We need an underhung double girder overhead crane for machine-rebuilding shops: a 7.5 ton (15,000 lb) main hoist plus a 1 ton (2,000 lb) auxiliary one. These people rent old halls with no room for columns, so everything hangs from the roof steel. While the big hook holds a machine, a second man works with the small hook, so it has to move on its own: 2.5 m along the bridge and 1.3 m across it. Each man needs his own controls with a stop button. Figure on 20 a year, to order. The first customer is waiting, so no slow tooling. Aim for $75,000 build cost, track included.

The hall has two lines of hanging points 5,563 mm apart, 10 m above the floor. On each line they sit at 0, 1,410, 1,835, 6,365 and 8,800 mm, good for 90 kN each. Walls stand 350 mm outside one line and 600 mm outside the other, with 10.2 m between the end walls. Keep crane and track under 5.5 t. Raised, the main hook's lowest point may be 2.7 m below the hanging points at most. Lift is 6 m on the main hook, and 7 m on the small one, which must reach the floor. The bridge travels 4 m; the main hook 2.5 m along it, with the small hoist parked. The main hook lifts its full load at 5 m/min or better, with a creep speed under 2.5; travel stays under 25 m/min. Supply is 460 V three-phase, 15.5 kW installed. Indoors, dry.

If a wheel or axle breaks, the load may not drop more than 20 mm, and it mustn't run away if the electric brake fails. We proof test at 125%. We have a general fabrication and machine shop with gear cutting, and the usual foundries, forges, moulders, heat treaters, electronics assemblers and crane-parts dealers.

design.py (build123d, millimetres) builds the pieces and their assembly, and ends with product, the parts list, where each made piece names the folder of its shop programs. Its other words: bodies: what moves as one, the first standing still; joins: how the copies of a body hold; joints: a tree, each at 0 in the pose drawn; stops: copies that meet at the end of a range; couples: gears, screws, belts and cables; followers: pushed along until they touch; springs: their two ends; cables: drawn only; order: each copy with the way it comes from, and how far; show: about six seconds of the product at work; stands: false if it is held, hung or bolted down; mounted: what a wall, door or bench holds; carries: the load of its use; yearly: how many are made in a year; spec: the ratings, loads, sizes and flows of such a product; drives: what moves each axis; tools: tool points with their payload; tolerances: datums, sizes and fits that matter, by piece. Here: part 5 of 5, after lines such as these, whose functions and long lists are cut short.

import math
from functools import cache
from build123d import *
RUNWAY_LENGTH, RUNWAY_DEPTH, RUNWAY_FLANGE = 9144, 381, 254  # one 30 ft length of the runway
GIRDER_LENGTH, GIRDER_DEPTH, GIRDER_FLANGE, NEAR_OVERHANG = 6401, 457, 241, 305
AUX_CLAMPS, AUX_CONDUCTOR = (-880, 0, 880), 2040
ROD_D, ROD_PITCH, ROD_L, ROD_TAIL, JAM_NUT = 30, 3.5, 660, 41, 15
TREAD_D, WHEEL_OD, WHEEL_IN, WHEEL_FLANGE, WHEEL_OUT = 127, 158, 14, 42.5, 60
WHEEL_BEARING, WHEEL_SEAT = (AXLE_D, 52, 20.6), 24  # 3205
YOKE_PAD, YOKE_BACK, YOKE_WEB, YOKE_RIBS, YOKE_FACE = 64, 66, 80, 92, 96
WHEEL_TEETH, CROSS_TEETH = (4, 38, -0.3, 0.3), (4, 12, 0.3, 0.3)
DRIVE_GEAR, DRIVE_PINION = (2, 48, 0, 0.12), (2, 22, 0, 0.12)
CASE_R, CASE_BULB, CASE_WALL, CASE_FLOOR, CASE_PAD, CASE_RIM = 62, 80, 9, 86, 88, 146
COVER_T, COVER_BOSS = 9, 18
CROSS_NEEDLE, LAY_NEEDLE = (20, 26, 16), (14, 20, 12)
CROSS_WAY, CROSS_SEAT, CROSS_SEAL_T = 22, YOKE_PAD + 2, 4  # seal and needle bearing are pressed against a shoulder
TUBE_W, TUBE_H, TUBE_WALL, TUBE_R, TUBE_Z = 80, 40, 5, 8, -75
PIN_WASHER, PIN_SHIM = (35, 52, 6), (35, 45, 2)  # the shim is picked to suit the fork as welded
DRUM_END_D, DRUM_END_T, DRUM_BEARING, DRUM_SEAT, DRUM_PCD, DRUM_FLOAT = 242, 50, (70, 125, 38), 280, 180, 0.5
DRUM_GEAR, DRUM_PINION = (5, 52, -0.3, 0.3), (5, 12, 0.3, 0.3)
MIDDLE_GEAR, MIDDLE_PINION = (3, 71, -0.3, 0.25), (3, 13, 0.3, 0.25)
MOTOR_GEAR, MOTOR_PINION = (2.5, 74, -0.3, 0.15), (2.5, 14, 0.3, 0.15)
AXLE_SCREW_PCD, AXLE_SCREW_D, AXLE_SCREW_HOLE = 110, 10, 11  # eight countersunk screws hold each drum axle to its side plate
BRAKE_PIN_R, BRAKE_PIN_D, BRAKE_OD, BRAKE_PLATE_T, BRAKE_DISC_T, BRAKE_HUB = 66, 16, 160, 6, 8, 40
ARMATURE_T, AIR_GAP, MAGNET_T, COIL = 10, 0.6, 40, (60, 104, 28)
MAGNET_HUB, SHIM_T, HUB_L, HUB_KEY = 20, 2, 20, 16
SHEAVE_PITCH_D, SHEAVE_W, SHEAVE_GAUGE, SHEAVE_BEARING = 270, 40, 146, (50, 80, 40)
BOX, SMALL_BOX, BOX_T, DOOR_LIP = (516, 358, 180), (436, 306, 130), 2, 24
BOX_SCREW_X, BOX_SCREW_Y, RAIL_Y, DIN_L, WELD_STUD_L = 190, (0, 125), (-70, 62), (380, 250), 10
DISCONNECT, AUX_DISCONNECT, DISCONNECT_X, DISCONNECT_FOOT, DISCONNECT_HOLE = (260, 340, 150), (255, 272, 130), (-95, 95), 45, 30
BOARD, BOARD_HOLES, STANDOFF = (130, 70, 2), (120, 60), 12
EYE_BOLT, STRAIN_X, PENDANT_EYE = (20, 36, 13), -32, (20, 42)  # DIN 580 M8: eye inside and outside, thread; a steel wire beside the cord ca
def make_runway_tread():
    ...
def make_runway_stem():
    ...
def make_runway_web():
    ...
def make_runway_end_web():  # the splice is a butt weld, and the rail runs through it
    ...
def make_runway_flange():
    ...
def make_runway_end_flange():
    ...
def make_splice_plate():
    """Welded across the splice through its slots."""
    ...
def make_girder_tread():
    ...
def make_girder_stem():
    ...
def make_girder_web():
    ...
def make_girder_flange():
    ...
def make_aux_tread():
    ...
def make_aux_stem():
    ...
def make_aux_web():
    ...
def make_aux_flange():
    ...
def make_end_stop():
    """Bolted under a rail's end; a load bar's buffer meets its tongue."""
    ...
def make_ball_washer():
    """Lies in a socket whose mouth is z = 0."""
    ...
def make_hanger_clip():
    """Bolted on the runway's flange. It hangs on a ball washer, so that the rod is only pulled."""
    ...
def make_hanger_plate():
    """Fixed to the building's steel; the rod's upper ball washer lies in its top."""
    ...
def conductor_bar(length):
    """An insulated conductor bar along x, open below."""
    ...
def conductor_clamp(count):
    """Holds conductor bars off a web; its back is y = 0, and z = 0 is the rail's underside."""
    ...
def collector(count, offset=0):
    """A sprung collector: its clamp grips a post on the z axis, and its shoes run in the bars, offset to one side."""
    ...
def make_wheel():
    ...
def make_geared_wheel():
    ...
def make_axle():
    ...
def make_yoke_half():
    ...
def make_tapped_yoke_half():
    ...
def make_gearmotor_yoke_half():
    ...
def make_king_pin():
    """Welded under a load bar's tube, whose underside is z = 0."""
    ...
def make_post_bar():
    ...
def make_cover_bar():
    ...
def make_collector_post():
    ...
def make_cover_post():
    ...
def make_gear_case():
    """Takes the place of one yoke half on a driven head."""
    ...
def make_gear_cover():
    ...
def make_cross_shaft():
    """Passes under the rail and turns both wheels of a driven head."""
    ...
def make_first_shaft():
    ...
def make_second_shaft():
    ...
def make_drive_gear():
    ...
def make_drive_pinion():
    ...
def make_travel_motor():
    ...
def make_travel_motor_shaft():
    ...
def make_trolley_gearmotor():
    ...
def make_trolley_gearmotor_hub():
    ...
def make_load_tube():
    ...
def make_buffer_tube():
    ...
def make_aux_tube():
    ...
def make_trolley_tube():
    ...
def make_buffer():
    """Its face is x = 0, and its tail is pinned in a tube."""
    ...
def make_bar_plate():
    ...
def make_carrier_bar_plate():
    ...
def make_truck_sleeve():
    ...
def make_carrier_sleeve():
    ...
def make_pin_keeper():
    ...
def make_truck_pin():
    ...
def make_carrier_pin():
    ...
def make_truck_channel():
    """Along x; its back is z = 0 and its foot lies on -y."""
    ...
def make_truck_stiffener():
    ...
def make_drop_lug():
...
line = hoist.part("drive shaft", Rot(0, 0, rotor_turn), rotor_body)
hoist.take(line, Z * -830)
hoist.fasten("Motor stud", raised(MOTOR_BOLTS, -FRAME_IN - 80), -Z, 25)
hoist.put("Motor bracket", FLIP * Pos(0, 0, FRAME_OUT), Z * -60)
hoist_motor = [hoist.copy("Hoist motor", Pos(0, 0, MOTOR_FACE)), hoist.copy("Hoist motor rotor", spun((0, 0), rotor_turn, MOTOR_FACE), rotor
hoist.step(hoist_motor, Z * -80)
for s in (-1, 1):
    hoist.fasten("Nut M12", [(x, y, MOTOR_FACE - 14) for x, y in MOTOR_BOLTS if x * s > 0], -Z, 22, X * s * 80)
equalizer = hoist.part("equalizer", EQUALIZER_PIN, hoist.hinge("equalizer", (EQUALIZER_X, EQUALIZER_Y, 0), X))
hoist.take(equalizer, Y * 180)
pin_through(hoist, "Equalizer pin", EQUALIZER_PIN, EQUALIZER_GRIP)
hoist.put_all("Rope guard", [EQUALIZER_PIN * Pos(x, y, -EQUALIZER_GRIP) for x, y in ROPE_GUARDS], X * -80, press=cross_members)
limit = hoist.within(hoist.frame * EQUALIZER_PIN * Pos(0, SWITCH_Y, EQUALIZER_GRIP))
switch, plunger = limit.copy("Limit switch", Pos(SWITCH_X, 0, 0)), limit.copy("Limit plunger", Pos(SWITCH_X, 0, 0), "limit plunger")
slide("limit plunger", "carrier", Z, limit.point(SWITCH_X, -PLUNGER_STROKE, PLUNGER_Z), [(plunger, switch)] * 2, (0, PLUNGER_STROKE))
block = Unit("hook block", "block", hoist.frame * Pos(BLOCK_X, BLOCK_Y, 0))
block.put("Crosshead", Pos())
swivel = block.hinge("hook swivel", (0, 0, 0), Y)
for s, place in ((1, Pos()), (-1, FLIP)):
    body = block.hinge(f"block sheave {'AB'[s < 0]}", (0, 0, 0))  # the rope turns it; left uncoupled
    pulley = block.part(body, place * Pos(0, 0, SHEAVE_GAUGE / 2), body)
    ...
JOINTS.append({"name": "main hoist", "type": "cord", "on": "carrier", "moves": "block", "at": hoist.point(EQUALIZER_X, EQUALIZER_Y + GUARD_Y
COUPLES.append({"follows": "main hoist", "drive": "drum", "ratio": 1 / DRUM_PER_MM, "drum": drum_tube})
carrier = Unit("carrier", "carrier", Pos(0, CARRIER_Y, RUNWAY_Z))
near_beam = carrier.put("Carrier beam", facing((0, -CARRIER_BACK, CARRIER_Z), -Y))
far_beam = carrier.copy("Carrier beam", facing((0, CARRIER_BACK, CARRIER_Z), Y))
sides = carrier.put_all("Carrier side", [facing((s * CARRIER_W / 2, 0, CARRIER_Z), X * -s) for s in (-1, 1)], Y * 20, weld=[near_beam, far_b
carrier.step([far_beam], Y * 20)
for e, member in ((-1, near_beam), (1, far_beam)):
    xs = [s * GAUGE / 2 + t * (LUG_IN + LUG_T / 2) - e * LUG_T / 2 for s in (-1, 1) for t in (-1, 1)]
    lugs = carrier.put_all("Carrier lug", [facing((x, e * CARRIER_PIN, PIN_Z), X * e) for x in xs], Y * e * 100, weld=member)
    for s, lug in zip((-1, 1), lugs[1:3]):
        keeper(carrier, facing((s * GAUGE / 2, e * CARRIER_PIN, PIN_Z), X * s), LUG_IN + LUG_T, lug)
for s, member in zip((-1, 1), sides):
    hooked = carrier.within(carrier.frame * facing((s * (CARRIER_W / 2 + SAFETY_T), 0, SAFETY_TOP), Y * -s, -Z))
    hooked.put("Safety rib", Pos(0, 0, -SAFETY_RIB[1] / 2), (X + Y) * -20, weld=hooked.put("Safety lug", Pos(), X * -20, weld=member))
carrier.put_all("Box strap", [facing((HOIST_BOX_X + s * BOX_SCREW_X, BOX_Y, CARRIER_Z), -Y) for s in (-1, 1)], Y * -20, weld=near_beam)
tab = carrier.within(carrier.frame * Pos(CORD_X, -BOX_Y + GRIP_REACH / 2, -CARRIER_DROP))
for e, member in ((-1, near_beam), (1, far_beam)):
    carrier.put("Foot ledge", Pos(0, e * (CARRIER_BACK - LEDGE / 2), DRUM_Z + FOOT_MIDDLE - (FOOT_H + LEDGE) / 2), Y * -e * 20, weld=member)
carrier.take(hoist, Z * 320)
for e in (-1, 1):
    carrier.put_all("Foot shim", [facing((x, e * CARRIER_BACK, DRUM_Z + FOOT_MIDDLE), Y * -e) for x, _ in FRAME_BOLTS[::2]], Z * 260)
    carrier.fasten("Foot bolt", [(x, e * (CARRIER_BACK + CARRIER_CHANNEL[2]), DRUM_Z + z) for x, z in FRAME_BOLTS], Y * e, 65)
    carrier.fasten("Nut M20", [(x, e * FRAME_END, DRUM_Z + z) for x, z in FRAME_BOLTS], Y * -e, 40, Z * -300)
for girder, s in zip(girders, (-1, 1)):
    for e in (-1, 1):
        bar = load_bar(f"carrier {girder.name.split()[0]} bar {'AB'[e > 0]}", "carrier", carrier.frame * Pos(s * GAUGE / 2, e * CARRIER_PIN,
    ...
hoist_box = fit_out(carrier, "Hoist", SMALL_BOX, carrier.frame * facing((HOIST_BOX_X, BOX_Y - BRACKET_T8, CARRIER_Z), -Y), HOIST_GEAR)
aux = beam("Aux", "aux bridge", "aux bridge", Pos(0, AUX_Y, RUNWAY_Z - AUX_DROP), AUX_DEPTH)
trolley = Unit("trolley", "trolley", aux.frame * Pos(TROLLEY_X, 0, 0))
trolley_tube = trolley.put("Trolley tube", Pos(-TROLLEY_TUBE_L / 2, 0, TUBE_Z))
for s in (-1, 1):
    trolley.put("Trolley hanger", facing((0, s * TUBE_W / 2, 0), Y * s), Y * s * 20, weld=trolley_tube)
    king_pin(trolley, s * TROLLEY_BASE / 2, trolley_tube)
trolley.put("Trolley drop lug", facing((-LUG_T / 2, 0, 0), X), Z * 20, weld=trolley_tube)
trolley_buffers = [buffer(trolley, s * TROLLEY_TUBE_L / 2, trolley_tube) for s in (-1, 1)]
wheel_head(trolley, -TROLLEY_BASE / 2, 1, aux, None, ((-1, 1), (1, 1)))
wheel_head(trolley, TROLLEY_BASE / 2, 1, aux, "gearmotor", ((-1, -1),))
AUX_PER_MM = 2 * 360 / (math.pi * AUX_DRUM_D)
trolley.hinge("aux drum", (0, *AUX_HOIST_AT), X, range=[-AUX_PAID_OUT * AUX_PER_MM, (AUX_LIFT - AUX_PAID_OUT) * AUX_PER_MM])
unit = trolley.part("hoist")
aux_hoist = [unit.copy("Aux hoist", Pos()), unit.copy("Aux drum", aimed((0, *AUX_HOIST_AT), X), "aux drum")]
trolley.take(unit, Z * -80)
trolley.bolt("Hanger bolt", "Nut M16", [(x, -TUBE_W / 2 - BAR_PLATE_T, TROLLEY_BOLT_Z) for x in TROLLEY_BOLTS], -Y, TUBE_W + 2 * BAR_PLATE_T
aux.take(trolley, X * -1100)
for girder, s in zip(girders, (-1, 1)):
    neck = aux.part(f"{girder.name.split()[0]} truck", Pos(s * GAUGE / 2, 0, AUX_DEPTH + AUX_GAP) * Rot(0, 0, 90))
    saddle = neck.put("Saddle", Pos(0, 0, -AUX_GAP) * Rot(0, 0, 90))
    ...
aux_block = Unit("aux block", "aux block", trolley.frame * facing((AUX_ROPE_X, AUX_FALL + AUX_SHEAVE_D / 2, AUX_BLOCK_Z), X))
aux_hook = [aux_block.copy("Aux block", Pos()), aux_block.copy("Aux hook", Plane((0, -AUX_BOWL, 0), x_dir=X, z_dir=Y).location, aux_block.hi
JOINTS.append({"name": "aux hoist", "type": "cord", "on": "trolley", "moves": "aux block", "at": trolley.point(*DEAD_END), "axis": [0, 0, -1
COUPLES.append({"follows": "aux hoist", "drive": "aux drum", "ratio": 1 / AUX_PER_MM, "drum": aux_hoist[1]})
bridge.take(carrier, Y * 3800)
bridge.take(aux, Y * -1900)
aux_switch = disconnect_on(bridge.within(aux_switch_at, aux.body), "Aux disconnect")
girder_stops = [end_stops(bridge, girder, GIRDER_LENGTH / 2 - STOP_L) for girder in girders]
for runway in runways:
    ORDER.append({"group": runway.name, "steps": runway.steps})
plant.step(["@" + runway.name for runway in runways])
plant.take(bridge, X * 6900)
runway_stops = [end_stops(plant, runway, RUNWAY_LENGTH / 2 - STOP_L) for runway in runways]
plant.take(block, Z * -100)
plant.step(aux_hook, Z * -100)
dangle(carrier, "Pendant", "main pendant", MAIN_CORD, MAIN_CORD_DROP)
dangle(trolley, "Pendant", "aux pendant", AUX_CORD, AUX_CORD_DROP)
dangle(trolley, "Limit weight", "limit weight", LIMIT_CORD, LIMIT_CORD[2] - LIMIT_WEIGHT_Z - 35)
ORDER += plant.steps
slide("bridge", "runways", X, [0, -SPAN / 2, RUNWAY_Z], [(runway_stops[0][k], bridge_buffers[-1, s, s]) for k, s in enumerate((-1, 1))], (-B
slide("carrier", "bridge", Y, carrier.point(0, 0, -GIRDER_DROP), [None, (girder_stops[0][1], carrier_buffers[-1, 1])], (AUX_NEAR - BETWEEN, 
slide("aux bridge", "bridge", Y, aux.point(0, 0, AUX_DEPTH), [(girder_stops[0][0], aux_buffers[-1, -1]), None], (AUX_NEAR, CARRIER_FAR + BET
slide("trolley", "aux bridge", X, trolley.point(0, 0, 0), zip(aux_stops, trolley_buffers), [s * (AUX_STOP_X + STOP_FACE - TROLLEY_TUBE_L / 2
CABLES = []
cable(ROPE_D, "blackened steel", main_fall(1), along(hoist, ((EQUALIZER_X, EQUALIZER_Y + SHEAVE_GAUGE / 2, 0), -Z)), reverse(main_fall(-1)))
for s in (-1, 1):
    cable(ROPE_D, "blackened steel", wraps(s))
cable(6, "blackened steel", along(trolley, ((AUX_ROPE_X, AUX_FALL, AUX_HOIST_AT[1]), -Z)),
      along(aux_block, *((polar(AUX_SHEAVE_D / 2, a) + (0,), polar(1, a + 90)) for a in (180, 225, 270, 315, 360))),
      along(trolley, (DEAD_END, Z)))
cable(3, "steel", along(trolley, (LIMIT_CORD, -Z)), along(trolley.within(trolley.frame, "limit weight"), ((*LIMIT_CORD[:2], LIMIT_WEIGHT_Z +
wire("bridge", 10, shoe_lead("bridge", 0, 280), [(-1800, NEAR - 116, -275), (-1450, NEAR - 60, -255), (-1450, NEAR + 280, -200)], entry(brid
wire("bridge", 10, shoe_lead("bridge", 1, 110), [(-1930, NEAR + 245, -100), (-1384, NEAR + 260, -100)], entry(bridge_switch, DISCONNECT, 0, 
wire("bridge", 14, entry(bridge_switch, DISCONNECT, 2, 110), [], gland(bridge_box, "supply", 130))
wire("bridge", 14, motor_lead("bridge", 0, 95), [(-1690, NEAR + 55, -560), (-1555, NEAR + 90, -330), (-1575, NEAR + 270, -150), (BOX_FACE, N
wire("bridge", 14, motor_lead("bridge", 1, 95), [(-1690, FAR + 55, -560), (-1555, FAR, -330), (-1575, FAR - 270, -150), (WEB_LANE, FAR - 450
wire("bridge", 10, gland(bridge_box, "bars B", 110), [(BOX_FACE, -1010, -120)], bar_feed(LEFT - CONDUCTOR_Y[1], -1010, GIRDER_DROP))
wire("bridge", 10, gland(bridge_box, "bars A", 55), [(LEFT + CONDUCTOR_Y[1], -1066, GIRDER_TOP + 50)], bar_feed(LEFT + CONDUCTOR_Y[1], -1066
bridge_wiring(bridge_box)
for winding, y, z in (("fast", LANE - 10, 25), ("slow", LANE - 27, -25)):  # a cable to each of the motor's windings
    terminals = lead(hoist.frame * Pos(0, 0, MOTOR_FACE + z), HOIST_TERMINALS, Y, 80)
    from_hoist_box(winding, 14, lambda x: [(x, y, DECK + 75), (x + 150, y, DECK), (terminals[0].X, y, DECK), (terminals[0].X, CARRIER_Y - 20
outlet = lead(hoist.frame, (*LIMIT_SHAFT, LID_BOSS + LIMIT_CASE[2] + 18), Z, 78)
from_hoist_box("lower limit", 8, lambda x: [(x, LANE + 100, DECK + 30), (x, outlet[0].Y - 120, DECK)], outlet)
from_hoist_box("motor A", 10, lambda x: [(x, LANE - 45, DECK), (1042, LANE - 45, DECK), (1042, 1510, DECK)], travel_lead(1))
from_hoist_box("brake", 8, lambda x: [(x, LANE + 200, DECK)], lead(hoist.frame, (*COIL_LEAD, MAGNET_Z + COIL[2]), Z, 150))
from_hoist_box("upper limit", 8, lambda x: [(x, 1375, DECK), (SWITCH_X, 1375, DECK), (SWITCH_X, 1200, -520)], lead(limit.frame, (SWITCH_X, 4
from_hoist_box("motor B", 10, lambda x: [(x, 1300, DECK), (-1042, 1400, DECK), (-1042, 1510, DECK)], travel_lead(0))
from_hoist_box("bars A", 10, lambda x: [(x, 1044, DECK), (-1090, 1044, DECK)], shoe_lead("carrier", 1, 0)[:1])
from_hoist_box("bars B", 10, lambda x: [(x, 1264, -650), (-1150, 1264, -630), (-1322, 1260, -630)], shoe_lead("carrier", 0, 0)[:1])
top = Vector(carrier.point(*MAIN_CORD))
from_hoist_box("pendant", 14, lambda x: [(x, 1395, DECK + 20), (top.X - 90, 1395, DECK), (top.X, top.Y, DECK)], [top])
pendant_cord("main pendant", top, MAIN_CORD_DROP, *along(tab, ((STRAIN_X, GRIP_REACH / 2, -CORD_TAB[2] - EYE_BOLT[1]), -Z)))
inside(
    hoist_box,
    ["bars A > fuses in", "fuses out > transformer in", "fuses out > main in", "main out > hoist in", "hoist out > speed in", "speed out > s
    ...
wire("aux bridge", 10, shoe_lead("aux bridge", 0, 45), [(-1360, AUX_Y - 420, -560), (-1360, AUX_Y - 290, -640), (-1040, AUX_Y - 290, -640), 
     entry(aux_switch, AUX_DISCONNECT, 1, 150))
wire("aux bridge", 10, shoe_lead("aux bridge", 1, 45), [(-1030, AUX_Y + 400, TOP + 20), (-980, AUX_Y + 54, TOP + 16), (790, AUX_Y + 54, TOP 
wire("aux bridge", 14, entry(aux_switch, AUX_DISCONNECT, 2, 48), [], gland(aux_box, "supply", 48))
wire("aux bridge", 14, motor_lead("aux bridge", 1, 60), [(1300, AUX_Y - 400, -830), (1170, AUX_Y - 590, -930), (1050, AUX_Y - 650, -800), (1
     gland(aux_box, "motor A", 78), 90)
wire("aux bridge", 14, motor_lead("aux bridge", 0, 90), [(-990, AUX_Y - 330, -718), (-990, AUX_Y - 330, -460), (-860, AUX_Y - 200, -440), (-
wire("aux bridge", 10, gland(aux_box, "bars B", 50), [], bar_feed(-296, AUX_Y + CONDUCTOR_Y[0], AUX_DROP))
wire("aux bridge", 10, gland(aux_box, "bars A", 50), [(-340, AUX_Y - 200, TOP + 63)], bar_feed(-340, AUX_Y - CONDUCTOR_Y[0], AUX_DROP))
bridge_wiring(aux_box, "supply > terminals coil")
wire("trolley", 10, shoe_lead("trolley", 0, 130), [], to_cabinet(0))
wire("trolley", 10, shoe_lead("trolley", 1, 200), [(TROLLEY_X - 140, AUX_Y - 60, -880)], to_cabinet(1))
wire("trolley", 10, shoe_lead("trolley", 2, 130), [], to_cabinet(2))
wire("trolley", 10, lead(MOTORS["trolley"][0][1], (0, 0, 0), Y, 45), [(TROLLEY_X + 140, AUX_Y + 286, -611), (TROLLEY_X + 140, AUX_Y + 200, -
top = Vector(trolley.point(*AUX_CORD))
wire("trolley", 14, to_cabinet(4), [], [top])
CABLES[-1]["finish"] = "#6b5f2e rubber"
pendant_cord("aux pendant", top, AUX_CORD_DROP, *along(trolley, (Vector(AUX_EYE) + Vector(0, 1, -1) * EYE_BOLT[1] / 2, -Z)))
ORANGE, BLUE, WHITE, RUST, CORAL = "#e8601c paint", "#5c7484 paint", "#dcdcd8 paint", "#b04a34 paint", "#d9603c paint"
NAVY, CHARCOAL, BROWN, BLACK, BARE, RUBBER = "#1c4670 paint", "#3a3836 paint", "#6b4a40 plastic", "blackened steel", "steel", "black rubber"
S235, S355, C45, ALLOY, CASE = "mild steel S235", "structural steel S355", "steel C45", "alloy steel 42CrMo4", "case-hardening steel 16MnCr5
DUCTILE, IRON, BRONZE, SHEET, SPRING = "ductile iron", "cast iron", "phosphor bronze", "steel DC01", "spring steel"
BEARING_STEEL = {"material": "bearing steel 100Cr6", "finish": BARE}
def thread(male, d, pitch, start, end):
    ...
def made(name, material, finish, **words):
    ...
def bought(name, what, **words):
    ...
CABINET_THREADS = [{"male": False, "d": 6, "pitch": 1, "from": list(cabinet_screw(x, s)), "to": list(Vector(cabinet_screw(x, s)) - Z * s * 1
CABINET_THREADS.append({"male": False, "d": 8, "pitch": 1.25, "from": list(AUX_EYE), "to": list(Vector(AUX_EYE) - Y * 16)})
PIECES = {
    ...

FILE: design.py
    **made("Equalizer pin", ALLOY, BARE),
    **made("Crosshead", ALLOY, BLACK),
    **made("Block sheave", C45, BLACK),
    **made("Sheave spacer", S235, BARE),
    **made("Block cheek", S355, ORANGE),
    **made("Block strap", S355, ORANGE),
    **made("Block band", S235, ORANGE),
    **made("Hook nut", ALLOY, BLACK, threads=[thread(False, 36, 4, 0, 36)]),
    **made("Aux tread", C45, ORANGE),
    **made("Aux stem", S355, ORANGE),
    **made("Aux web", S355, ORANGE),
    **made("Aux flange", S355, ORANGE),
    **made("Saddle", S355, ORANGE),
    **made("Gooseneck", S355, ORANGE),
    **made("Neck plate", S355, ORANGE),
    **made("Aux drop lug", S355, ORANGE),
    **made("Aux tube", S355, ORANGE),
    **made("Trolley tube", S355, RUST),
    **made("Trolley hanger", S355, RUST),
    **made("Trolley drop lug", S355, RUST),
    **made("Control box", SHEET, ORANGE),
    **made("Control door", SHEET, ORANGE),
    **made("Hoist box", SHEET, CHARCOAL),
    **made("Hoist door", SHEET, CHARCOAL),
    **made("Nameplate", "aluminium 5052-H32", "aluminium"),
    **made("Data plate", "aluminium 5052-H32", "aluminium"),
    **made("Rating plate", "aluminium 5052-H32", "aluminium"),
    **made("Mounting panel", S235, "zinc steel"),
    **made("Box bracket", S235, ORANGE),
    **made("Low box bracket", S235, ORANGE),
    **made("Switch bracket", S235, ORANGE),
    **made("Box strap", S235, ORANGE),
    **made("Relay board", "FR4", "green plastic"),
    **bought("Hanger rod", "threaded rod M30x660, grade 8.8", material=ALLOY, finish=WHITE, threads=[thread(True, ROD_D, ROD_PITCH, 0, -ROD_L)]),
    **bought("Hanger nut", "ISO 4032 hexagon nut M30, grade 8", material=C45, finish=WHITE, threads=[thread(False, ROD_D, ROD_PITCH, 0, HEXAGONS[ROD_D][2])]),
    **bought("Jam nut", "ISO 4035 thin nut M30", material=C45, finish=WHITE, threads=[thread(False, ROD_D, ROD_PITCH, 0, JAM_NUT)]),
    **bought("Ball washer", "DIN 6319 C spherical washer 31x56, case hardened", material=CASE, finish=BLACK),
    **bought("Block nut", "ISO7040 M24", finish=BLACK),
    **bought("Nut M10", "ISO7040 M10", finish=BLACK),
    **bought("Nut M12", "ISO7040 M12", finish=BLACK),
    **bought("Nut M16", "ISO7040 M16", finish=BLACK),
    **bought("Nut M20", "ISO10511 M20", finish=BLACK),
    **bought("Axle nut", "ISO10511 M20x1.5", finish=ORANGE),
    **bought("Clamp bolt", "ISO4017 M10x50"),
    **bought("Stop bolt", "ISO4017 M10x40", finish=BLACK),
    **bought("Frame bolt", "ISO4017 M16x45", finish=BLACK),
    **bought("Clip bolt", "ISO4017 M16x55", finish=WHITE),
    **bought("Yoke bolt", "ISO4017 M12x130", finish=ORANGE),
    **bought("Long yoke bolt", "ISO4017 M12x140", finish=ORANGE),
    **bought("Waist screw", "ISO4017 M12x30", finish=ORANGE),
    **bought("Motor bolt", "ISO4017 M8x20", finish=ORANGE),
    **bought("Foot bolt", "ISO4017 M20x60", finish=ORANGE),
    **bought("Saddle bolt", "ISO4017 M12x45", finish=ORANGE),
    **bought("Hanger bolt", "ISO4017 M16x130", finish=RUST),
    **bought("Rope clamp bolt", "ISO4017 M10x30"),
    **bought("Housing bolt", "ISO4017 M12x35", finish=ORANGE),
    **bought("Case bolt", "ISO4017 M16x40"),
    **bought("Motor stud", "ROD M12x80"),
    **bought("Cover screw", "ISO4762 M6x25", finish=ORANGE),
    **bought("Cover bar screw", "ISO4762 M6x35", finish=ORANGE),
    **bought("Drum gear screw", "ISO4762 M16x80"),
    **bought("Drum axle screw", "ISO10642 M10x30"),
    **bought("Can screw", "ISO4762 M6x12"),
    **bought("Limit screw", "ISO4762 M6x20"),
    **bought("Geared limit screw", "ISO4762 M6x16"),
    **bought("Box screw", "ISO4762 M8x16"),
    **bought("Switch screw", "ISO4762 M8x12"),
    **bought("Rail screw", "ISO7045 M4x5"),
    **bought("Earth stud", "STUD M6x16"),
    **bought("Weld stud", "ISO 13918 weld stud PT M6x10", material=S235, finish="copper", threads=[thread(True, 6, 1, 0, -WELD_STUD_L)]),
    **bought("Earth nut", "ISO4032 M6"),
    **bought("Eye bolt", "DIN 580 eye bolt M8", material=S235, finish="zinc steel", threads=[thread(True, 8, 1.25, 0, -EYE_BOLT[2])]),
    **bought("Eye nut", "ISO4032 M8"),
    **bought("Cabinet screw", "ISO7045 M6x12", finish=CORAL),
    **bought("Board screw", "ISO7045 M3x6"),
    **bought("Door screw", "TAPPING 4.8x9.5"),
    **bought("Door hinge", "steel butt hinge 50 wide, cranked 4.5", material=SHEET, finish="zinc steel"),
    **bought("Door latch", "toggle latch with hook, 44 wide", material=SHEET, finish="zinc steel"),
    **bought("Control gasket", "self-adhesive closed-cell EPDM foam strip 12x3, 1.75 m", material="foam", finish=RUBBER),
    **bought("Hoist gasket", "self-adhesive closed-cell EPDM foam strip 12x3, 1.5 m", material="foam", finish=RUBBER),
    **bought("Standoff", "STANDOFF M3x12"),
    **bought("Set screw", "ISO4026 M6x8"),
    **bought("Oil plug", "ISO4026 M10x12", finish=BLACK),
    **bought("Housing plug", "ISO4017 M20x20", finish=BLACK),
    **bought("Breather", "breather plug M20 with sintered filter", material="brass C360", finish="brass", threads=[thread(True, 20, 2.5, 0, -18)]),
    **bought("Grease nipple", "DIN 71412 grease nipple M6", material=S235, finish="zinc steel", threads=[thread(True, 6, 1, 0, -5)]),
    **bought("Cover dowel", "ISO2338 6x18"),
    **bought("Yoke dowel", "hollow dowel 16 m6 x 12.5 x 18", material=C45, finish=BARE),
    **bought("Housing dowel", "ISO2338 10x28"),
    **bought("Pawl stop", "ISO2338 8x30"),
    **bought("Dog pin", "ISO2338 10x26"),
    **bought("Rope guard", "ISO 8752 spring pin 12x70", material=SPRING, finish=BARE),
    **bought("Collar pin", "ISO 8752 spring pin 6x48", material=SPRING, finish=BARE),
    **bought("Buffer pin", "ISO 8752 spring pin 6x40", material=SPRING, finish=BARE),
    **bought("Buffer", "polyurethane plug-in buffer for 80x40x5 tube, 30 thick", material="TPU", finish="#e8601c plastic"),
    **bought("Brake shim", "laminated peel-off shim 12x16x2", material=SHEET, finish=BARE),
    **bought("Pinion washer", "DIN 988 support washer 50x62x3, hardened", material=SPRING, finish=BARE),
    **bought("Hook pin", "ISO 8752 spring pin 6x64", material=SPRING, finish=BARE),
    **bought("Split pin", "ISO 1234 split pin 6.3x50", set=True, finish=BLACK),
    **bought("Pin shim", "DIN 988 shim ring 35x45x2", material=S235, finish=BARE),
    **bought("Pin washer", "DIN 1440 washer 35x52x6", material=S235, finish=BLACK),
    **bought("Snap ring", "DIN 472 circlip 52x2", flexible=True, material="spring steel"),
    **bought("Lining rivet", "RIVET 4x20"),
    **bought("Plate rivet", "RIVET 3x3"),
    **bought("Drive key", "DIN 6885 parallel key 6x6x14", material=C45, finish=BARE),
    **bought("Lay key", "DIN 6885 parallel key 6x6x12", material=C45, finish=BARE),
    **bought("Hub key", "DIN 6885 parallel key 6x6x16", material=C45, finish=BARE),
    **bought("Flange key", "DIN 6885 parallel key 10x8x14", material=C45, finish=BARE),
    **bought("Intermediate key", "DIN 6885 parallel key 14x9x36", material=C45, finish=BARE),
    **bought("Wheel bearing inner", "double row angular contact ball bearing 3205-2RS, 25x52x20.6", grams=60, **BEARING_STEEL),
    **bought("Wheel bearing outer", "double row angular contact ball bearing 3205-2RS, 25x52x20.6", grams=120, **BEARING_STEEL),
    **bought("Drum bearing inner", "sealed spherical roller bearing BS2-2214-2RS, 70x125x38", grams=600, **BEARING_STEEL),
    **bought("Drum bearing outer", "sealed spherical roller bearing BS2-2214-2RS, 70x125x38", grams=1200, **BEARING_STEEL),
    **bought("Pinion bearing inner", "sealed spherical roller bearing BS2-2210-2RS, 50x90x28", grams=230, **BEARING_STEEL),
    **bought("Pinion bearing outer", "sealed spherical roller bearing BS2-2210-2RS, 50x90x28", grams=470, **BEARING_STEEL),
    **bought("Pinion end bearing inner", "ball bearing 6307, 35x80x21", grams=150, **BEARING_STEEL),
    **bought("Pinion end bearing outer", "ball bearing 6307, 35x80x21", grams=310, **BEARING_STEEL),
    **bought("Load bearing inner", "cylindrical roller bearing NJ 206, 30x62x16", grams=70, **BEARING_STEEL),
    **bought("Load bearing outer", "cylindrical roller bearing NJ 206, 30x62x16", grams=135, **BEARING_STEEL),
    **bought("Load end bearing inner", "ball bearing 6305, 25x62x17", grams=70, **BEARING_STEEL),
    **bought("Load end bearing outer", "ball bearing 6305, 25x62x17", grams=160, **BEARING_STEEL),
    **bought("Input bearing inner", "deep groove ball bearing 6205, 25x52x15", grams=55, **BEARING_STEEL),
    **bought("Input bearing outer", "deep groove ball bearing 6205, 25x52x15", grams=75, **BEARING_STEEL),
    **bought("Sheave bearing inner", "sealed full complement roller bearing SL04 5010 PP, 50x80x40", grams=280, **BEARING_STEEL),
    **bought("Sheave bearing outer", "sealed full complement roller bearing SL04 5010 PP, 50x80x40", grams=480, **BEARING_STEEL),
    **bought("Hook bearing seat", "thrust ball bearing 51208, 40x68x19", grams=135, **BEARING_STEEL),
    **bought("Hook bearing race", "thrust ball bearing 51208, 40x68x19", grams=135, **BEARING_STEEL),
    **bought("Cross needle", "drawn cup needle roller bearing HK 2016", grams=19, finish=BARE),
    **bought("Lay needle", "drawn cup needle roller bearing HK 1412", grams=11, finish=BARE),
    **bought("Cross seal", "lip seal G 20x26x4", material="rubber NBR", finish=RUBBER),
    **bought("Pinion seal", "radial shaft seal 60x80x8", material="rubber NBR", finish=RUBBER),
    **bought("Input seal", "radial shaft seal 25x47x7", material="rubber NBR", finish=RUBBER),
    **bought("Bore cap", "sealing cap 62x8, rubber on a steel shell", material="rubber NBR", finish=RUBBER),
    **bought("Travel motor", "brake motor IEC 71 B5, 460 V 0.75 kW S3 40%, 1750 rpm, brake 1 N m with its own leads, with thermal cut-out and oil-tight flange", grams=11200, finish=ORANGE),
    **bought("Travel motor shaft", "brake motor IEC 71 B5, 460 V 0.75 kW S3 40%, 1750 rpm, brake 1 N m with its own leads, with thermal cut-out and oil-tight flange", grams=2800, finish=BARE),
    **bought("Aux travel motor", "brake motor IEC 71 B5, 460 V 0.37 kW S3 40%, 1750 rpm, brake 1 N m with its own leads, with thermal cut-out and oil-tight flange", grams=11200, finish=ORANGE),
    **bought("Aux travel motor shaft", "brake motor IEC 71 B5, 460 V 0.37 kW S3 40%, 1750 rpm, brake 1 N m with its own leads, with thermal cut-out and oil-tight flange", grams=2800, finish=BARE),
    **bought("Trolley gearmotor", "hollow shaft gear motor with brake, 460 V 0.25 kW, 120 rpm, 18 N m, with thermal cut-out", grams=9000, finish=RUST),
    **bought("Trolley gearmotor hub", "hollow shaft gear motor with brake, 460 V 0.25 kW, 120 rpm, 18 N m, with thermal cut-out", grams=500, finish=BARE),
    **bought("Hoist motor", "two-speed hoist motor IEC 132 B5, two windings, 460 V 9/3 kW S3 40%, 1740/580 rpm, with thermal cut-outs and splined shaft", grams=76000, finish=ORANGE),
    **bought("Hoist motor rotor", "two-speed hoist motor IEC 132 B5, two windings, 460 V 9/3 kW S3 40%, 1740/580 rpm, with thermal cut-outs and splined shaft", grams=22000, finish=BARE),
    **bought("Brake lining", "sintered bronze friction ring 118x72x5, for running in oil", material=BRONZE, finish="bronze"),
    **bought("Friction disc", "brake friction disc 110x8, square drive 40", material="phenolic laminate", finish="brown plastic"),
    **bought("Brake coil", "potted brake coil 205 V DC 50 W", grams=900, finish="copper"),
    **bought("Limit switch", "roller plunger limit switch 115 V 6 A, 3 mm to trip, 40 mm stroke", grams=450, finish="grey paint"),
    **bought("Limit plunger", "roller plunger limit switch 115 V 6 A, 3 mm to trip, 40 mm stroke", grams=150, finish=BARE),
    **bought("Geared limit", "geared limit switch 100:1, 115 V 6 A, with two-pin drive and oil-tight flange", grams=750, finish="grey paint"),
    **bought("Geared limit shaft", "geared limit switch 100:1, 115 V 6 A, with two-pin drive and oil-tight flange", grams=100, finish=BARE),
    **bought("Main hook", "forged alloy steel hook 8 t with safety latch, bowl 100, shank M36", grams=12500, material=ALLOY, finish="#5a463c paint", threads=[thread(True, 36, 4, HOOK_NUT_Z - 2, HOOK_NUT_Z + 38)]),
    **bought("Aux hoist", "P&H Hevi-Lift wire rope hoist 1 t, 4.9 m/min, with gear motor 460 V 1.5 kW, brake, limit switch and control cabinet", grams=128000, finish=RUST, threads=CABINET_THREADS),
    **bought("Limit weight", "upper limit weight of the auxiliary hoist", material=IRON, finish=RUST),
    **bought("Aux drum", "P&H Hevi-Lift wire rope hoist 1 t, 4.9 m/min, with gear motor 460 V 1.5 kW, brake, limit switch and control cabinet", grams=18000, finish=BLACK),
    **bought("Aux cabinet", "P&H Hevi-Lift wire rope hoist 1 t, 4.9 m/min, with gear motor 460 V 1.5 kW, brake, limit switch and control cabinet", grams=14000, finish=CORAL),
    **bought("Aux block", "two-fall hook block 1 t with swivel hook and safety latch", grams=6000, finish="#7a4a30 paint"),
    **bought("Aux hook", "two-fall hook block 1 t with swivel hook and safety latch", grams=600, finish=BLACK),
    **bought("Runway conductor", "insulated conductor bar 600 V 100 A, 9.1 m", grams=7300, finish=BROWN),
    **bought("Girder conductor", "insulated conductor bar 600 V 100 A, 6.4 m", grams=5100, finish=BROWN),
    **bought("Aux conductor", "insulated conductor bar 600 V 100 A, 2 m", grams=1600, finish="#d9601f plastic"),
    **bought("Twin clamp", "snap-in hanger clamp for two conductor bars", grams=180, material="PA6-GF30", finish="grey plastic"),
    **bought("Triple clamp", "snap-in hanger clamp for three conductor bars", grams=230, material="PA6-GF30", finish="grey plastic"),
    **bought("Pendant", "pendant station 115 V with eight push buttons, a latching stop button, an eye for a strain wire and a 915 MHz transmitter", grams=1100, material="PC-ABS", finish="yellow plastic"),
    **bought("Triple collector", "triple sprung current collector 600 V 40 A, with post clamp", grams=1500, finish="#3c4040 plastic"),
    **bought("Twin collector", "twin sprung current collector 600 V 40 A, with post clamp", grams=1100, finish="#3c4040 plastic"),
    **bought("Offset collector", "twin sprung current collector 600 V 40 A, with offset post clamp", grams=1300, finish="#9a9e9e plastic"),
    **bought("Long rail", "top-hat rail 35x7.5, 380 long", finish="zinc steel"),
    **bought("Short rail", "top-hat rail 35x7.5, 250 long", finish="zinc steel"),
    **bought("Fuse holder", "three-pole fuse holder 600 V with 30 A fuses, with spring clip for a top-hat rail", grams=220, material="PA6-GF30 V0", finish="grey plastic"),
    **bought("Contactor", "four-pole contactor 460 V 32 A, coil 115 V with RC suppressor, with spring clip for a top-hat rail", grams=420, material="PA6-GF30 V0", finish="grey plastic"),
    **bought("Reversing contactor", "interlocked reversing contactor 460 V 25 A, coils 115 V with RC suppressors, with spring clip for a top-hat rail", grams=880, material="PA6-GF30 V0", finish="grey plastic"),
    **bought("Speed contactor", "interlocked pair of four-pole contactors for a two-winding motor 460 V 25 A, coils 115 V with RC suppressors, with spring clip for a top-hat rail", grams=880, material="PA6-GF30 V0", finish="grey plastic"),
    **bought("Soft starter", "reversing soft starter 460 V 2.2 kW, inputs 115 V, with 4 s ramps, torque limit, overload trip and brake output, with spring clip for a top-hat rail", grams=450, material="PA6-GF30 V0", finish="grey plastic"),
    **bought("Stop relay", "relay with force-guided contacts 115 V 6 A, coil 460 V, with spring clip for a top-hat rail", grams=160, material="PA6-GF30 V0", finish="grey plastic"),
    **bought("Overload relay", "thermal overload relay 460 V, with spring clip for a top-hat rail", grams=180, material="PA6-GF30 V0", finish="grey plastic"),
    **bought("Control transformer", "fused control transformer 460/115 V 150 VA, with a rectified 24 V DC output, with spring clip for a top-hat rail", grams=2600, material="PA6-GF30 V0", finish="grey plastic"),
    **bought("Terminal block", "six-way terminal block 600 V 40 A, with spring clip for a top-hat rail", grams=110, material="PA6-GF30 V0", finish="grey plastic"),
    **bought("Brake rectifier", "half-wave brake rectifier 460 V AC to 205 V DC 1 A, with spring clip for a top-hat rail", grams=70, material="PA6-GF30 V0", finish="grey plastic"),
    **bought("Gland", "cable gland M20, clamps 7 to 14 mm", material="PA6", finish="grey plastic", threads=[thread(True, 20, 1.5, 0, -10)]),
    **bought("Aerial", "low-profile panel aerial 915 MHz with M20 stud and lead", material="PC", finish="black plastic", threads=[thread(True, 20, 1.5, 0, -10)]),
    **bought("Gland nut", "gland lock nut M20", material="PA6", finish="grey plastic", threads=[thread(False, 20, 1.5, 0, 6)]),
    **bought("Main disconnect", "fused safety switch 600 V 60 A", grams=7500, finish=NAVY),
    **bought("Aux disconnect", "fused safety switch 600 V 30 A", grams=5000, finish=NAVY),
}

def copies(piece, shape):
    return [place * shape for place in PLACES[piece]]


if __name__ == "__main__":
    assembly = Compound(children=[
        *copies("Runway tread", make_runway_tread()),  # Runway tread
        *copies("Runway stem", make_runway_stem()),  # Runway stem
        *copies("Runway web", make_runway_web()),  # Runway web
        *copies("Runway end web", make_runway_end_web()),  # Runway end web
        *copies("Runway flange", make_runway_flange()),  # Runway flange
        *copies("Runway end flange", make_runway_end_flange()),  # Runway end flange
        *copies("Splice plate", make_splice_plate()),  # Splice plate
        *copies("Hanger clip", make_hanger_clip()),  # Hanger clip
        *copies("Hanger plate", make_hanger_plate()),  # Hanger plate
        *copies("Girder tread", make_girder_tread()),  # Girder tread
        *copies("Girder stem", make_girder_stem()),  # Girder stem
        *copies("Girder web", make_girder_web()),  # Girder web
        *copies("Girder flange", make_girder_flange()),  # Girder flange
        *copies("Cross brace", make_cross_brace()),  # Cross brace
        *copies("Diagonal brace", make_diagonal_brace()),  # Diagonal brace
        *copies("End stop", make_end_stop()),  # End stop
        *copies("Truck channel", make_truck_channel()),  # Truck channel
        *copies("Truck stiffener", make_truck_stiffener()),  # Truck stiffener
        *copies("Drop lug", make_drop_lug()),  # Drop lug
        *copies("Truck leg", make_truck_leg()),  # Truck leg
        *copies("Truck cheek", make_truck_cheek()),  # Truck cheek
        *copies("Truck tie", make_truck_tie()),  # Truck tie
        *copies("Truck pin", make_truck_pin()),  # Truck pin
        *copies("Pin keeper", make_pin_keeper()),  # Pin keeper
        *copies("Truck sleeve", make_truck_sleeve()),  # Truck sleeve
        *copies("Load tube", make_load_tube()),  # Load tube
        *copies("Buffer tube", make_buffer_tube()),  # Buffer tube
        *copies("Bar plate", make_bar_plate()),  # Bar plate
        *copies("King pin", make_king_pin()),  # King pin
        *copies("Wheel", make_wheel()),  # Wheel
        *copies("Geared wheel", make_geared_wheel()),  # Geared wheel
        *copies("Axle", make_axle()),  # Axle
        *copies("Yoke half", make_yoke_half()),  # Yoke half
        *copies("Tapped yoke half", make_tapped_yoke_half()),  # Tapped yoke half
        *copies("Gearmotor yoke half", make_gearmotor_yoke_half()),  # Gearmotor yoke half
        *copies("Post bar", make_post_bar()),  # Post bar
        *copies("Cover bar", make_cover_bar()),  # Cover bar
        *copies("Collector post", make_collector_post()),  # Collector post
        *copies("Cover post", make_cover_post()),  # Cover post
        *copies("Gear case", make_gear_case()),  # Gear case
        *copies("Gear cover", make_gear_cover()),  # Gear cover
        *copies("Cross shaft", make_cross_shaft()),  # Cross shaft
        *copies("First shaft", make_first_shaft()),  # First shaft
        *copies("Second shaft", make_second_shaft()),  # Second shaft
        *copies("Drive gear", make_drive_gear()),  # Drive gear
        *copies("Drive pinion", make_drive_pinion()),  # Drive pinion
        *copies("Carrier beam", make_carrier_beam()),  # Carrier beam
        *copies("Carrier side", make_carrier_side()),  # Carrier side
        *copies("Carrier lug", make_carrier_lug()),  # Carrier lug
        *copies("Safety lug", make_safety_lug()),  # Safety lug
        *copies("Safety rib", make_safety_rib()),  # Safety rib
        *copies("Cord tab", make_cord_tab()),  # Cord tab
        *copies("Carrier bar plate", make_carrier_bar_plate()),  # Carrier bar plate
        *copies("Carrier sleeve", make_carrier_sleeve()),  # Carrier sleeve
        *copies("Carrier pin", make_carrier_pin()),  # Carrier pin
        *copies("Gear side plate", make_gear_side_plate()),  # Gear side plate
        *copies("Motor side plate", make_motor_side_plate()),  # Motor side plate
        *copies("Hoist foot", make_hoist_foot()),  # Hoist foot
        *copies("Foot shim", make_foot_shim()),  # Foot shim
        *copies("Foot ledge", make_foot_ledge()),  # Foot ledge
        *copies("Equalizer plate", make_equalizer_plate()),  # Equalizer plate
        *copies("Drum shroud", make_drum_shroud()),  # Drum shroud
        *copies("Shroud hoop", make_shroud_hoop()),  # Shroud hoop
        *copies("Gear guard", make_gear_guard()),  # Gear guard
        *copies("Guard ring", make_guard_ring()),  # Guard ring
        *copies("Drum tube", make_drum_tube()),  # Drum tube
        *copies("Drum end", make_drum_end()),  # Drum end
        *copies("Drum flange", make_drum_flange()),  # Drum flange
        *copies("Rope clamp", make_rope_clamp()),  # Rope clamp
        *copies("Drum gear", make_drum_gear()),  # Drum gear
        *copies("Drum axle", make_drum_axle()),  # Drum axle
        *copies("Motor bracket", make_motor_bracket()),  # Motor bracket
        *copies("Drive shaft", make_drive_shaft()),  # Drive shaft
        *copies("Coupling", make_coupling()),  # Coupling
        *copies("Hoist gear case", make_hoist_gear_case()),  # Hoist gear case
        *copies("Hoist gear cover", make_hoist_gear_cover()),  # Hoist gear cover
        *copies("Drum pinion", make_drum_pinion()),  # Drum pinion
        *copies("Pinion spacer", make_pinion_spacer()),  # Pinion spacer
        *copies("Intermediate gear", make_intermediate_gear()),  # Intermediate gear
        *copies("Load brake shaft", make_load_brake_shaft()),  # Load brake shaft
        *copies("Brake flange", make_brake_flange()),  # Brake flange
        *copies("Ratchet", make_ratchet()),  # Ratchet
        *copies("Ratchet bush", make_ratchet_bush()),  # Ratchet bush
        *copies("Motor gear", make_motor_gear()),  # Motor gear
        *copies("Retaining collar", make_retaining_collar()),  # Retaining collar
        *copies("Pawl", make_pawl()),  # Pawl
        *copies("Pawl cap", make_pawl_cap()),  # Pawl cap
        *copies("Cap spring", make_cap_spring()),  # Cap spring
        *copies("Pawl pin", make_pawl_pin()),  # Pawl pin
        *copies("Motor pinion", make_motor_pinion()),  # Motor pinion
        *copies("Brake hub", make_brake_hub()),  # Brake hub
        *copies("Brake plate", make_brake_plate()),  # Brake plate
        *copies("Brake armature", make_brake_armature()),  # Brake armature
        *copies("Brake pin", make_brake_pin()),  # Brake pin
        *copies("Magnet pot", make_magnet_pot()),  # Magnet pot
        *copies("Brake spring", make_brake_spring()),  # Brake spring
        *copies("Brake can", make_brake_can()),  # Brake can
        *copies("Equalizer sheave", make_equalizer_sheave()),  # Equalizer sheave
        *copies("Equalizer bush", make_equalizer_bush()),  # Equalizer bush
        *copies("Equalizer pin", make_equalizer_pin()),  # Equalizer pin
        *copies("Crosshead", make_crosshead()),  # Crosshead
        *copies("Block sheave", make_block_sheave()),  # Block sheave
        *copies("Sheave spacer", make_sheave_spacer()),  # Sheave spacer
        *copies("Block cheek", make_block_cheek()),  # Block cheek
        *copies("Block strap", make_block_strap()),  # Block strap
        *copies("Block band", make_block_band()),  # Block band
        *copies("Hook nut", make_hook_nut()),  # Hook nut
        *copies("Aux tread", make_aux_tread()),  # Aux tread
        *copies("Aux stem", make_aux_stem()),  # Aux stem
        *copies("Aux web", make_aux_web()),  # Aux web
        *copies("Aux flange", make_aux_flange()),  # Aux flange
        *copies("Saddle", make_saddle()),  # Saddle
        *copies("Gooseneck", make_gooseneck()),  # Gooseneck
        *copies("Neck plate", make_neck_plate()),  # Neck plate
        *copies("Aux drop lug", make_aux_drop_lug()),  # Aux drop lug
        *copies("Aux tube", make_aux_tube()),  # Aux tube
        *copies("Trolley tube", make_trolley_tube()),  # Trolley tube
        *copies("Trolley hanger", make_trolley_hanger()),  # Trolley hanger
        *copies("Trolley drop lug", make_trolley_drop_lug()),  # Trolley drop lug
        *copies("Control box", make_control_box()),  # Control box
        *copies("Control door", make_control_door()),  # Control door
        *copies("Hoist box", make_hoist_box()),  # Hoist box
        *copies("Hoist door", make_hoist_door()),  # Hoist door
        *copies("Nameplate", make_nameplate()),  # Nameplate
        *copies("Data plate", make_data_plate()),  # Data plate
        *copies("Rating plate", make_rating_plate()),  # Rating plate
        *copies("Mounting panel", make_mounting_panel()),  # Mounting panel
        *copies("Box bracket", make_box_bracket()),  # Box bracket
        *copies("Low box bracket", make_low_box_bracket()),  # Low box bracket
        *copies("Switch bracket", make_switch_bracket()),  # Switch bracket
        *copies("Box strap", make_box_strap()),  # Box strap
        *copies("Relay board", make_relay_board()),  # Relay board
        *copies("Hanger rod", rod(ROD_D, ROD_L)),  # Hanger rod
        *copies("Hanger nut", hex_nut(ROD_D)),  # Hanger nut
        *copies("Jam nut", hex_nut(ROD_D, JAM_NUT)),  # Jam nut
        *copies("Ball washer", make_ball_washer()),  # Ball washer
        *copies("Block nut", lock_nut(24)),  # Block nut
        *copies("Nut M10", lock_nut(10)),  # Nut M10
        *copies("Nut M12", lock_nut(12)),  # Nut M12
        *copies("Nut M16", lock_nut(16)),  # Nut M16
        *copies("Nut M20", lock_nut(20)),  # Nut M20
        *copies("Axle nut", lock_nut(20)),  # Axle nut
        *copies("Clamp bolt", hex_bolt(10, 50)),  # Clamp bolt
        *copies("Stop bolt", hex_bolt(10, 40)),  # Stop bolt
        *copies("Frame bolt", hex_bolt(16, 45)),  # Frame bolt
        *copies("Clip bolt", hex_bolt(16, 55)),  # Clip bolt
        *copies("Yoke bolt", hex_bolt(12, 130)),  # Yoke bolt
        *copies("Long yoke bolt", hex_bolt(12, 140)),  # Long yoke bolt
        *copies("Waist screw", hex_bolt(12, 30)),  # Waist screw
        *copies("Motor bolt", hex_bolt(8, 20)),  # Motor bolt
        *copies("Foot bolt", hex_bolt(20, 60)),  # Foot bolt
        *copies("Saddle bolt", hex_bolt(12, 45)),  # Saddle bolt
        *copies("Hanger bolt", hex_bolt(16, 130)),  # Hanger bolt
        *copies("Rope clamp bolt", hex_bolt(10, 30)),  # Rope clamp bolt
        *copies("Housing bolt", hex_bolt(12, 35)),  # Housing bolt
        *copies("Case bolt", hex_bolt(16, 40)),  # Case bolt
        *copies("Motor stud", rod(12, 80)),  # Motor stud
        *copies("Cover screw", cap_screw(6, 25)),  # Cover screw
        *copies("Cover bar screw", cap_screw(6, 35)),  # Cover bar screw
        *copies("Drum gear screw", cap_screw(16, 80)),  # Drum gear screw
        *copies("Drum axle screw", countersunk_screw(AXLE_SCREW_D, 30)),  # Drum axle screw
        *copies("Can screw", cap_screw(6, 12)),  # Can screw
        *copies("Limit screw", cap_screw(6, 20)),  # Limit screw
        *copies("Geared limit screw", cap_screw(6, 16)),  # Geared limit screw
        *copies("Box screw", cap_screw(8, 16)),  # Box screw
        *copies("Switch screw", cap_screw(8, 12)),  # Switch screw
        *copies("Rail screw", pan_screw(4, 5)),  # Rail screw
        *copies("Earth stud", ring(0, 6, 16)),  # Earth stud
        *copies("Weld stud", rod(6, WELD_STUD_L)),  # Weld stud
        *copies("Earth nut", hex_nut(6)),  # Earth nut
        *copies("Eye bolt", make_eye_bolt()),  # Eye bolt
        *copies("Eye nut", hex_nut(8)),  # Eye nut
        *copies("Cabinet screw", pan_screw(6, 12)),  # Cabinet screw
        *copies("Board screw", pan_screw(3, 6)),  # Board screw
        *copies("Door screw", pan_screw(4.8, 9.5)),  # Door screw
        *copies("Door hinge", make_door_hinge()),  # Door hinge
        *copies("Door latch", make_door_latch()),  # Door latch
        *copies("Control gasket", gasket(BOX)),  # Control gasket
        *copies("Hoist gasket", gasket(SMALL_BOX)),  # Hoist gasket
        *copies("Standoff", ring(3, 4.2, STANDOFF)),  # Standoff
        *copies("Set screw", rod(6, 8)),  # Set screw
        *copies("Oil plug", rod(10, 12)),  # Oil plug
        *copies("Housing plug", hex_bolt(20, 20)),  # Housing plug
        *copies("Breather", make_breather()),  # Breather
        *copies("Grease nipple", make_grease_nipple()),  # Grease nipple
        *copies("Cover dowel", ring(0, 6, 18)),  # Cover dowel
        *copies("Yoke dowel", make_yoke_dowel()),  # Yoke dowel
        *copies("Housing dowel", ring(0, 10, 28)),  # Housing dowel
        *copies("Pawl stop", ring(0, 8, 30)),  # Pawl stop
        *copies("Dog pin", ring(0, DOG_D, 26)),  # Dog pin
        *copies("Rope guard", ring(7.5, 12, 70)),  # Rope guard
        *copies("Collar pin", ring(3.5, 6, 48)),  # Collar pin
        *copies("Buffer pin", ring(3.5, 6, TUBE_H)),  # Buffer pin
        *copies("Buffer", make_buffer()),  # Buffer
        *copies("Brake shim", ring(12.2, BRAKE_PIN_D, SHIM_T)),  # Brake shim
        *copies("Pinion washer", ring(PINION_WASHER[0] + 0.1, *PINION_WASHER[1:])),  # Pinion washer
        *copies("Hook pin", ring(3.5, 6, 64)),  # Hook pin
        *copies("Split pin", make_split_pin()),  # Split pin
        *copies("Pin shim", ring(*PIN_SHIM)),  # Pin shim
        *copies("Pin washer", ring(*PIN_WASHER)),  # Pin washer
        *copies("Snap ring", make_snap_ring()),  # Snap ring
        *copies("Lining rivet", make_lining_rivet()),  # Lining rivet
        *copies("Plate rivet", make_plate_rivet()),  # Plate rivet
        *copies("Drive key", key(18, 14)),  # Drive key
        *copies("Lay key", key(18, 12)),  # Lay key
        *copies("Hub key", key(22, 16)),  # Hub key
        *copies("Flange key", key(36, 14)),  # Flange key
        *copies("Intermediate key", key(MIDDLE_BORE, 36)),  # Intermediate key
        *copies("Wheel bearing inner", bearing_ring(WHEEL_BEARING, inner=True, track=False)),  # Wheel bearing inner
        *copies("Wheel bearing outer", bearing_ring(WHEEL_BEARING, inner=False, track=False)),  # Wheel bearing outer
        *copies("Drum bearing inner", bearing_ring(DRUM_BEARING, inner=True)),  # Drum bearing inner
        *copies("Drum bearing outer", bearing_ring(DRUM_BEARING, inner=False)),  # Drum bearing outer
        *copies("Pinion bearing inner", bearing_ring(PINION_BEARING, inner=True)),  # Pinion bearing inner
        *copies("Pinion bearing outer", bearing_ring(PINION_BEARING, inner=False)),  # Pinion bearing outer
        *copies("Pinion end bearing inner", bearing_ring(PINION_END_BEARING, inner=True)),  # Pinion end bearing inner
        *copies("Pinion end bearing outer", bearing_ring(PINION_END_BEARING, inner=False)),  # Pinion end bearing outer
        *copies("Load bearing inner", bearing_ring(LOAD_BEARING, inner=True)),  # Load bearing inner
        *copies("Load bearing outer", bearing_ring(LOAD_BEARING, inner=False)),  # Load bearing outer
        *copies("Load end bearing inner", bearing_ring(LOAD_END_BEARING, inner=True)),  # Load end bearing inner
        *copies("Load end bearing outer", bearing_ring(LOAD_END_BEARING, inner=False)),  # Load end bearing outer
        *copies("Input bearing inner", bearing_ring(INPUT_BEARING, inner=True)),  # Input bearing inner
        *copies("Input bearing outer", bearing_ring(INPUT_BEARING, inner=False)),  # Input bearing outer
        *copies("Sheave bearing inner", bearing_ring(SHEAVE_BEARING, inner=True)),  # Sheave bearing inner
        *copies("Sheave bearing outer", bearing_ring(SHEAVE_BEARING, inner=False)),  # Sheave bearing outer
        *copies("Hook bearing seat", thrust_ring(seat=True)),  # Hook bearing seat
        *copies("Hook bearing race", thrust_ring(seat=False)),  # Hook bearing race
        *copies("Cross needle", drawn_cup(*CROSS_NEEDLE)),  # Cross needle
        *copies("Lay needle", drawn_cup(*LAY_NEEDLE)),  # Lay needle
        *copies("Cross seal", ring(*CROSS_NEEDLE[:2], CROSS_SEAL_T)),  # Cross seal
        *copies("Pinion seal", ring(*PINION_SEAL)),  # Pinion seal
        *copies("Input seal", ring(*INPUT_SEAL)),  # Input seal
        *copies("Bore cap", ring(0, *BORE_CAP)),  # Bore cap
        *copies("Travel motor", make_travel_motor()),  # Travel motor
        *copies("Travel motor shaft", make_travel_motor_shaft()),  # Travel motor shaft
        *copies("Aux travel motor", make_travel_motor()),  # Aux travel motor
        *copies("Aux travel motor shaft", make_travel_motor_shaft()),  # Aux travel motor shaft
        *copies("Trolley gearmotor", make_trolley_gearmotor()),  # Trolley gearmotor
        *copies("Trolley gearmotor hub", make_trolley_gearmotor_hub()),  # Trolley gearmotor hub
        *copies("Hoist motor", make_hoist_motor()),  # Hoist motor
        *copies("Hoist motor rotor", make_hoist_motor_rotor()),  # Hoist motor rotor
        *copies("Brake lining", make_brake_lining()),  # Brake lining
        *copies("Friction disc", make_friction_disc()),  # Friction disc
        *copies("Brake coil", ring(COIL[0] + 0.4, COIL[1] - 0.4, COIL[2] - 1)),  # Brake coil
        *copies("Limit switch", make_limit_switch()),  # Limit switch
        *copies("Limit plunger", make_limit_plunger()),  # Limit plunger
        *copies("Geared limit", make_geared_limit()),  # Geared limit
        *copies("Geared limit shaft", make_geared_limit_shaft()),  # Geared limit shaft
        *copies("Main hook", make_main_hook()),  # Main hook
        *copies("Aux hoist", make_aux_hoist()),  # Aux hoist
        *copies("Limit weight", make_limit_weight()),  # Limit weight
        *copies("Aux drum", make_aux_drum()),  # Aux drum
        *copies("Aux cabinet", make_aux_cabinet()),  # Aux cabinet
        *copies("Aux block", make_aux_block()),  # Aux block
        *copies("Aux hook", make_aux_hook()),  # Aux hook
        *copies("Runway conductor", conductor_bar(RUNWAY_LENGTH)),  # Runway conductor

        *copies("Girder conductor", conductor_bar(GIRDER_LENGTH)),  # Girder conductor
        *copies("Aux conductor", conductor_bar(AUX_CONDUCTOR)),  # Aux conductor
        *copies("Twin clamp", conductor_clamp(2)),  # Twin clamp
        *copies("Triple clamp", conductor_clamp(3)),  # Triple clamp
        *copies("Pendant", make_pendant()),  # Pendant
        *copies("Triple collector", collector(3)),  # Triple collector
        *copies("Twin collector", collector(2)),  # Twin collector
        *copies("Offset collector", collector(2, CASE_RIM + COVER_T - YOKE_FACE)),  # Offset collector
        *copies("Long rail", din_rail(RAILS[0][1])),  # Long rail
        *copies("Short rail", din_rail(RAILS[1][1])),  # Short rail
        *copies("Fuse holder", switchgear(*SWITCHGEAR["Fuse holder"])),  # Fuse holder
        *copies("Contactor", switchgear(*SWITCHGEAR["Contactor"])),  # Contactor
        *copies("Reversing contactor", switchgear(*SWITCHGEAR["Reversing contactor"])),  # Reversing contactor
        *copies("Speed contactor", switchgear(*SWITCHGEAR["Speed contactor"])),  # Speed contactor
        *copies("Soft starter", switchgear(*SWITCHGEAR["Soft starter"])),  # Soft starter
        *copies("Stop relay", switchgear(*SWITCHGEAR["Stop relay"])),  # Stop relay
        *copies("Overload relay", switchgear(*SWITCHGEAR["Overload relay"])),  # Overload relay
        *copies("Control transformer", switchgear(*SWITCHGEAR["Control transformer"])),  # Control transformer
        *copies("Terminal block", switchgear(*SWITCHGEAR["Terminal block"])),  # Terminal block
        *copies("Brake rectifier", switchgear(*SWITCHGEAR["Brake rectifier"])),  # Brake rectifier
        *copies("Gland", make_gland()),  # Gland
        *copies("Aerial", make_aerial()),  # Aerial
        *copies("Gland nut", make_gland_nut()),  # Gland nut
        *copies("Main disconnect", disconnect(*DISCONNECT)),  # Main disconnect
        *copies("Aux disconnect", disconnect(*AUX_DISCONNECT)),  # Aux disconnect
    ])

TRAVEL_RATIO = WHEEL_TEETH[1] / CROSS_TEETH[1] * (DRIVE_GEAR[1] / DRIVE_PINION[1]) ** 3
HOIST_RATIO = DRUM_GEAR[1] / DRUM_PINION[1] * MIDDLE_GEAR[1] / MIDDLE_PINION[1] * MOTOR_GEAR[1] / MOTOR_PINION[1]
MAIN_LOAD, AUX_LOAD, GRIP = 6804, 907, 0.2  # kg; steel tread on a dry rail
MOTOR_TORQUE = {"bridge": 4.1, "carrier": 4.1, "aux bridge": 2.0}  # N m, of each of two motors
MOTOR_PULL = {name: 2 * torque * TRAVEL_RATIO * 0.9 / (TREAD_D / 2000) for name, torque in MOTOR_TORQUE.items()}
DRIVEN_KG = {"bridge": (3700 + MAIN_LOAD) * 2 / 16, "carrier": (1200 + MAIN_LOAD) * 2 / 8, "aux bridge": (620 + AUX_LOAD) * 2 / 4}  # on the driven heads, at rated load
TRAVEL_FORCE = {name: round(min(MOTOR_PULL[name], GRIP * 9.81 * kg)) for name, kg in DRIVEN_KG.items()}  # the starters' torque limits; their ramps ask for less than an empty crane's grip
TRAVEL_SPEED = round(1750 / 60 / TRAVEL_RATIO * math.pi * TREAD_D)
DRUM_TORQUE = round(49 * HOIST_RATIO * 0.94)  # motor of 49 N m
AUX_DRUM_SPEED = 4900 / 60 * AUX_PER_MM
AUX_DRUM_TORQUE = round(1500 * 0.85 / math.radians(AUX_DRUM_SPEED))  # motor of 1.5 kW

product = {
    "name": "Double girder overhead bridge crane",
    "yearly": 20,
    "pieces": PIECES,
    "bodies": BODIES,
    "joins": JOINS,
    "joints": JOINTS,
    "stops": STOPS,
    "couples": COUPLES,
    "followers": [{"joint": "limit plunger", "between": [plunger, band], "toward": -1}],
    "springs": SPRINGS,
    # The building's fused isolator feeds the runway bars
    # Rails: 460 V three-phase, 30 A, from the runway bars through collectors, fused disconnects and fuses to the girder's and the auxiliary beam's bars, which no contactor switches;
    # 115 V, 0.9 A for the coils and 24 V DC, 0.4 A for the receiver board, from each box's transformer ahead of its main contactor; 205 V DC, 0.25 A for the hoist brake, from its rectifier.
    # The travel motors hang on reversing soft starters, which release their brakes, and set them at the end of the ramp. The hoist motor hangs on a reversing contactor, and each of its
    # windings on one of the interlocked speed contactors and an overload relay; their fourth poles feed the brake, so that it lifts only while a winding is live.
    # The plunger switch lies in the coil circuit for hoisting, and the geared limit in that for lowering. A pendant's buttons are wired to its own hoist and carrier or trolley, and work
    # the bridges by radio; the boards' motion relays lie in parallel with the buttons, behind each board's enable relay, which drops on loss of the signal or by the watchdog.
    # Stop circuit, wired, and open on a broken core: the auxiliary stop button holds its cabinet's main contactor, whose fourth pole feeds the auxiliary beam's stop bar and the girder's first.
    # That holds the hoist box's stop relay, which lies with the main stop button in that box's main coil circuit; this contactor's fourth pole feeds the girder's second stop bar,
    # which holds the stop relays, and so the main contactors, of both bridges. Either button stops every motion that its pendant commands, and sets the brakes.
    # The earth bar's core ends on the stud of each box's panel; from there a strap runs to shell and door, and a core in each cable to its motor or switch, or on to the next earth bar.
    "cables": CABLES,
    "order": ORDER,
    # Each gear case is dowelled with its own cover, and the two stay a pair
    "tolerances": {"together": [["Hoist gear case", "Hoist gear cover"], ["Gear case", "Gear cover"]]},
    "drives": [
        *({"joint": name, "by": MOTORS[name][0][0], "rated": force, "peak": force, "speed": TRAVEL_SPEED, "brake": True} for name, force in TRAVEL_FORCE.items()),
        {"joint": "trolley", "by": MOTORS["trolley"][0][0], "rated": 850, "peak": 850, "speed": 250, "brake": True},
        {"joint": "drum", "by": hoist_motor, "rated": DRUM_TORQUE, "peak": 2 * DRUM_TORQUE, "speed": round(1740 * 6 / HOIST_RATIO), "brake": True},
        {"joint": "aux drum", "by": aux_hoist, "rated": AUX_DRUM_TORQUE, "peak": 2 * AUX_DRUM_TORQUE, "speed": round(AUX_DRUM_SPEED), "brake": True},
    ],
    "tools": [{"on": main_hook, "at": block.point(0, -HOOK_BOWL - HOOK_SIZE / 2, 0), "payload_kg": MAIN_LOAD}, {"on": aux_hook[1], "at": aux_block.point(0, -AUX_BOWL - AUX_HOOK_SIZE / 2, 0), "payload_kg": AUX_LOAD}],
    "carries": [{"on": [main_hook], "newtons": 66700}, {"on": [aux_hook[1]], "newtons": 8900}],
    "show": [
        {"move": {"bridge": -1200, "carrier": 900}, "seconds": 1.5},
        {"move": {"drum": 2800}, "seconds": 1.5},
        {"move": {"drum": 0}, "seconds": 1.2},
        {"move": {"bridge": 1200, "carrier": 0, "aux bridge": 700, "trolley": 1200}, "seconds": 2},
        {"move": {"aux drum": 2400}, "seconds": 1},
        {"move": {"aux drum": 0, "bridge": 0, "aux bridge": 0, "trolley": 0}, "seconds": 1.5},
    ],
    "stands": False,
    "mounted": [name for name in BODIES["runways"] if name.startswith("Hanger plate")],
    "spec": {"grams": 4_850_000, "volts": 460, "watts": 15500},  # mass estimated: crane 3550 kg, runways 1300 kg
}
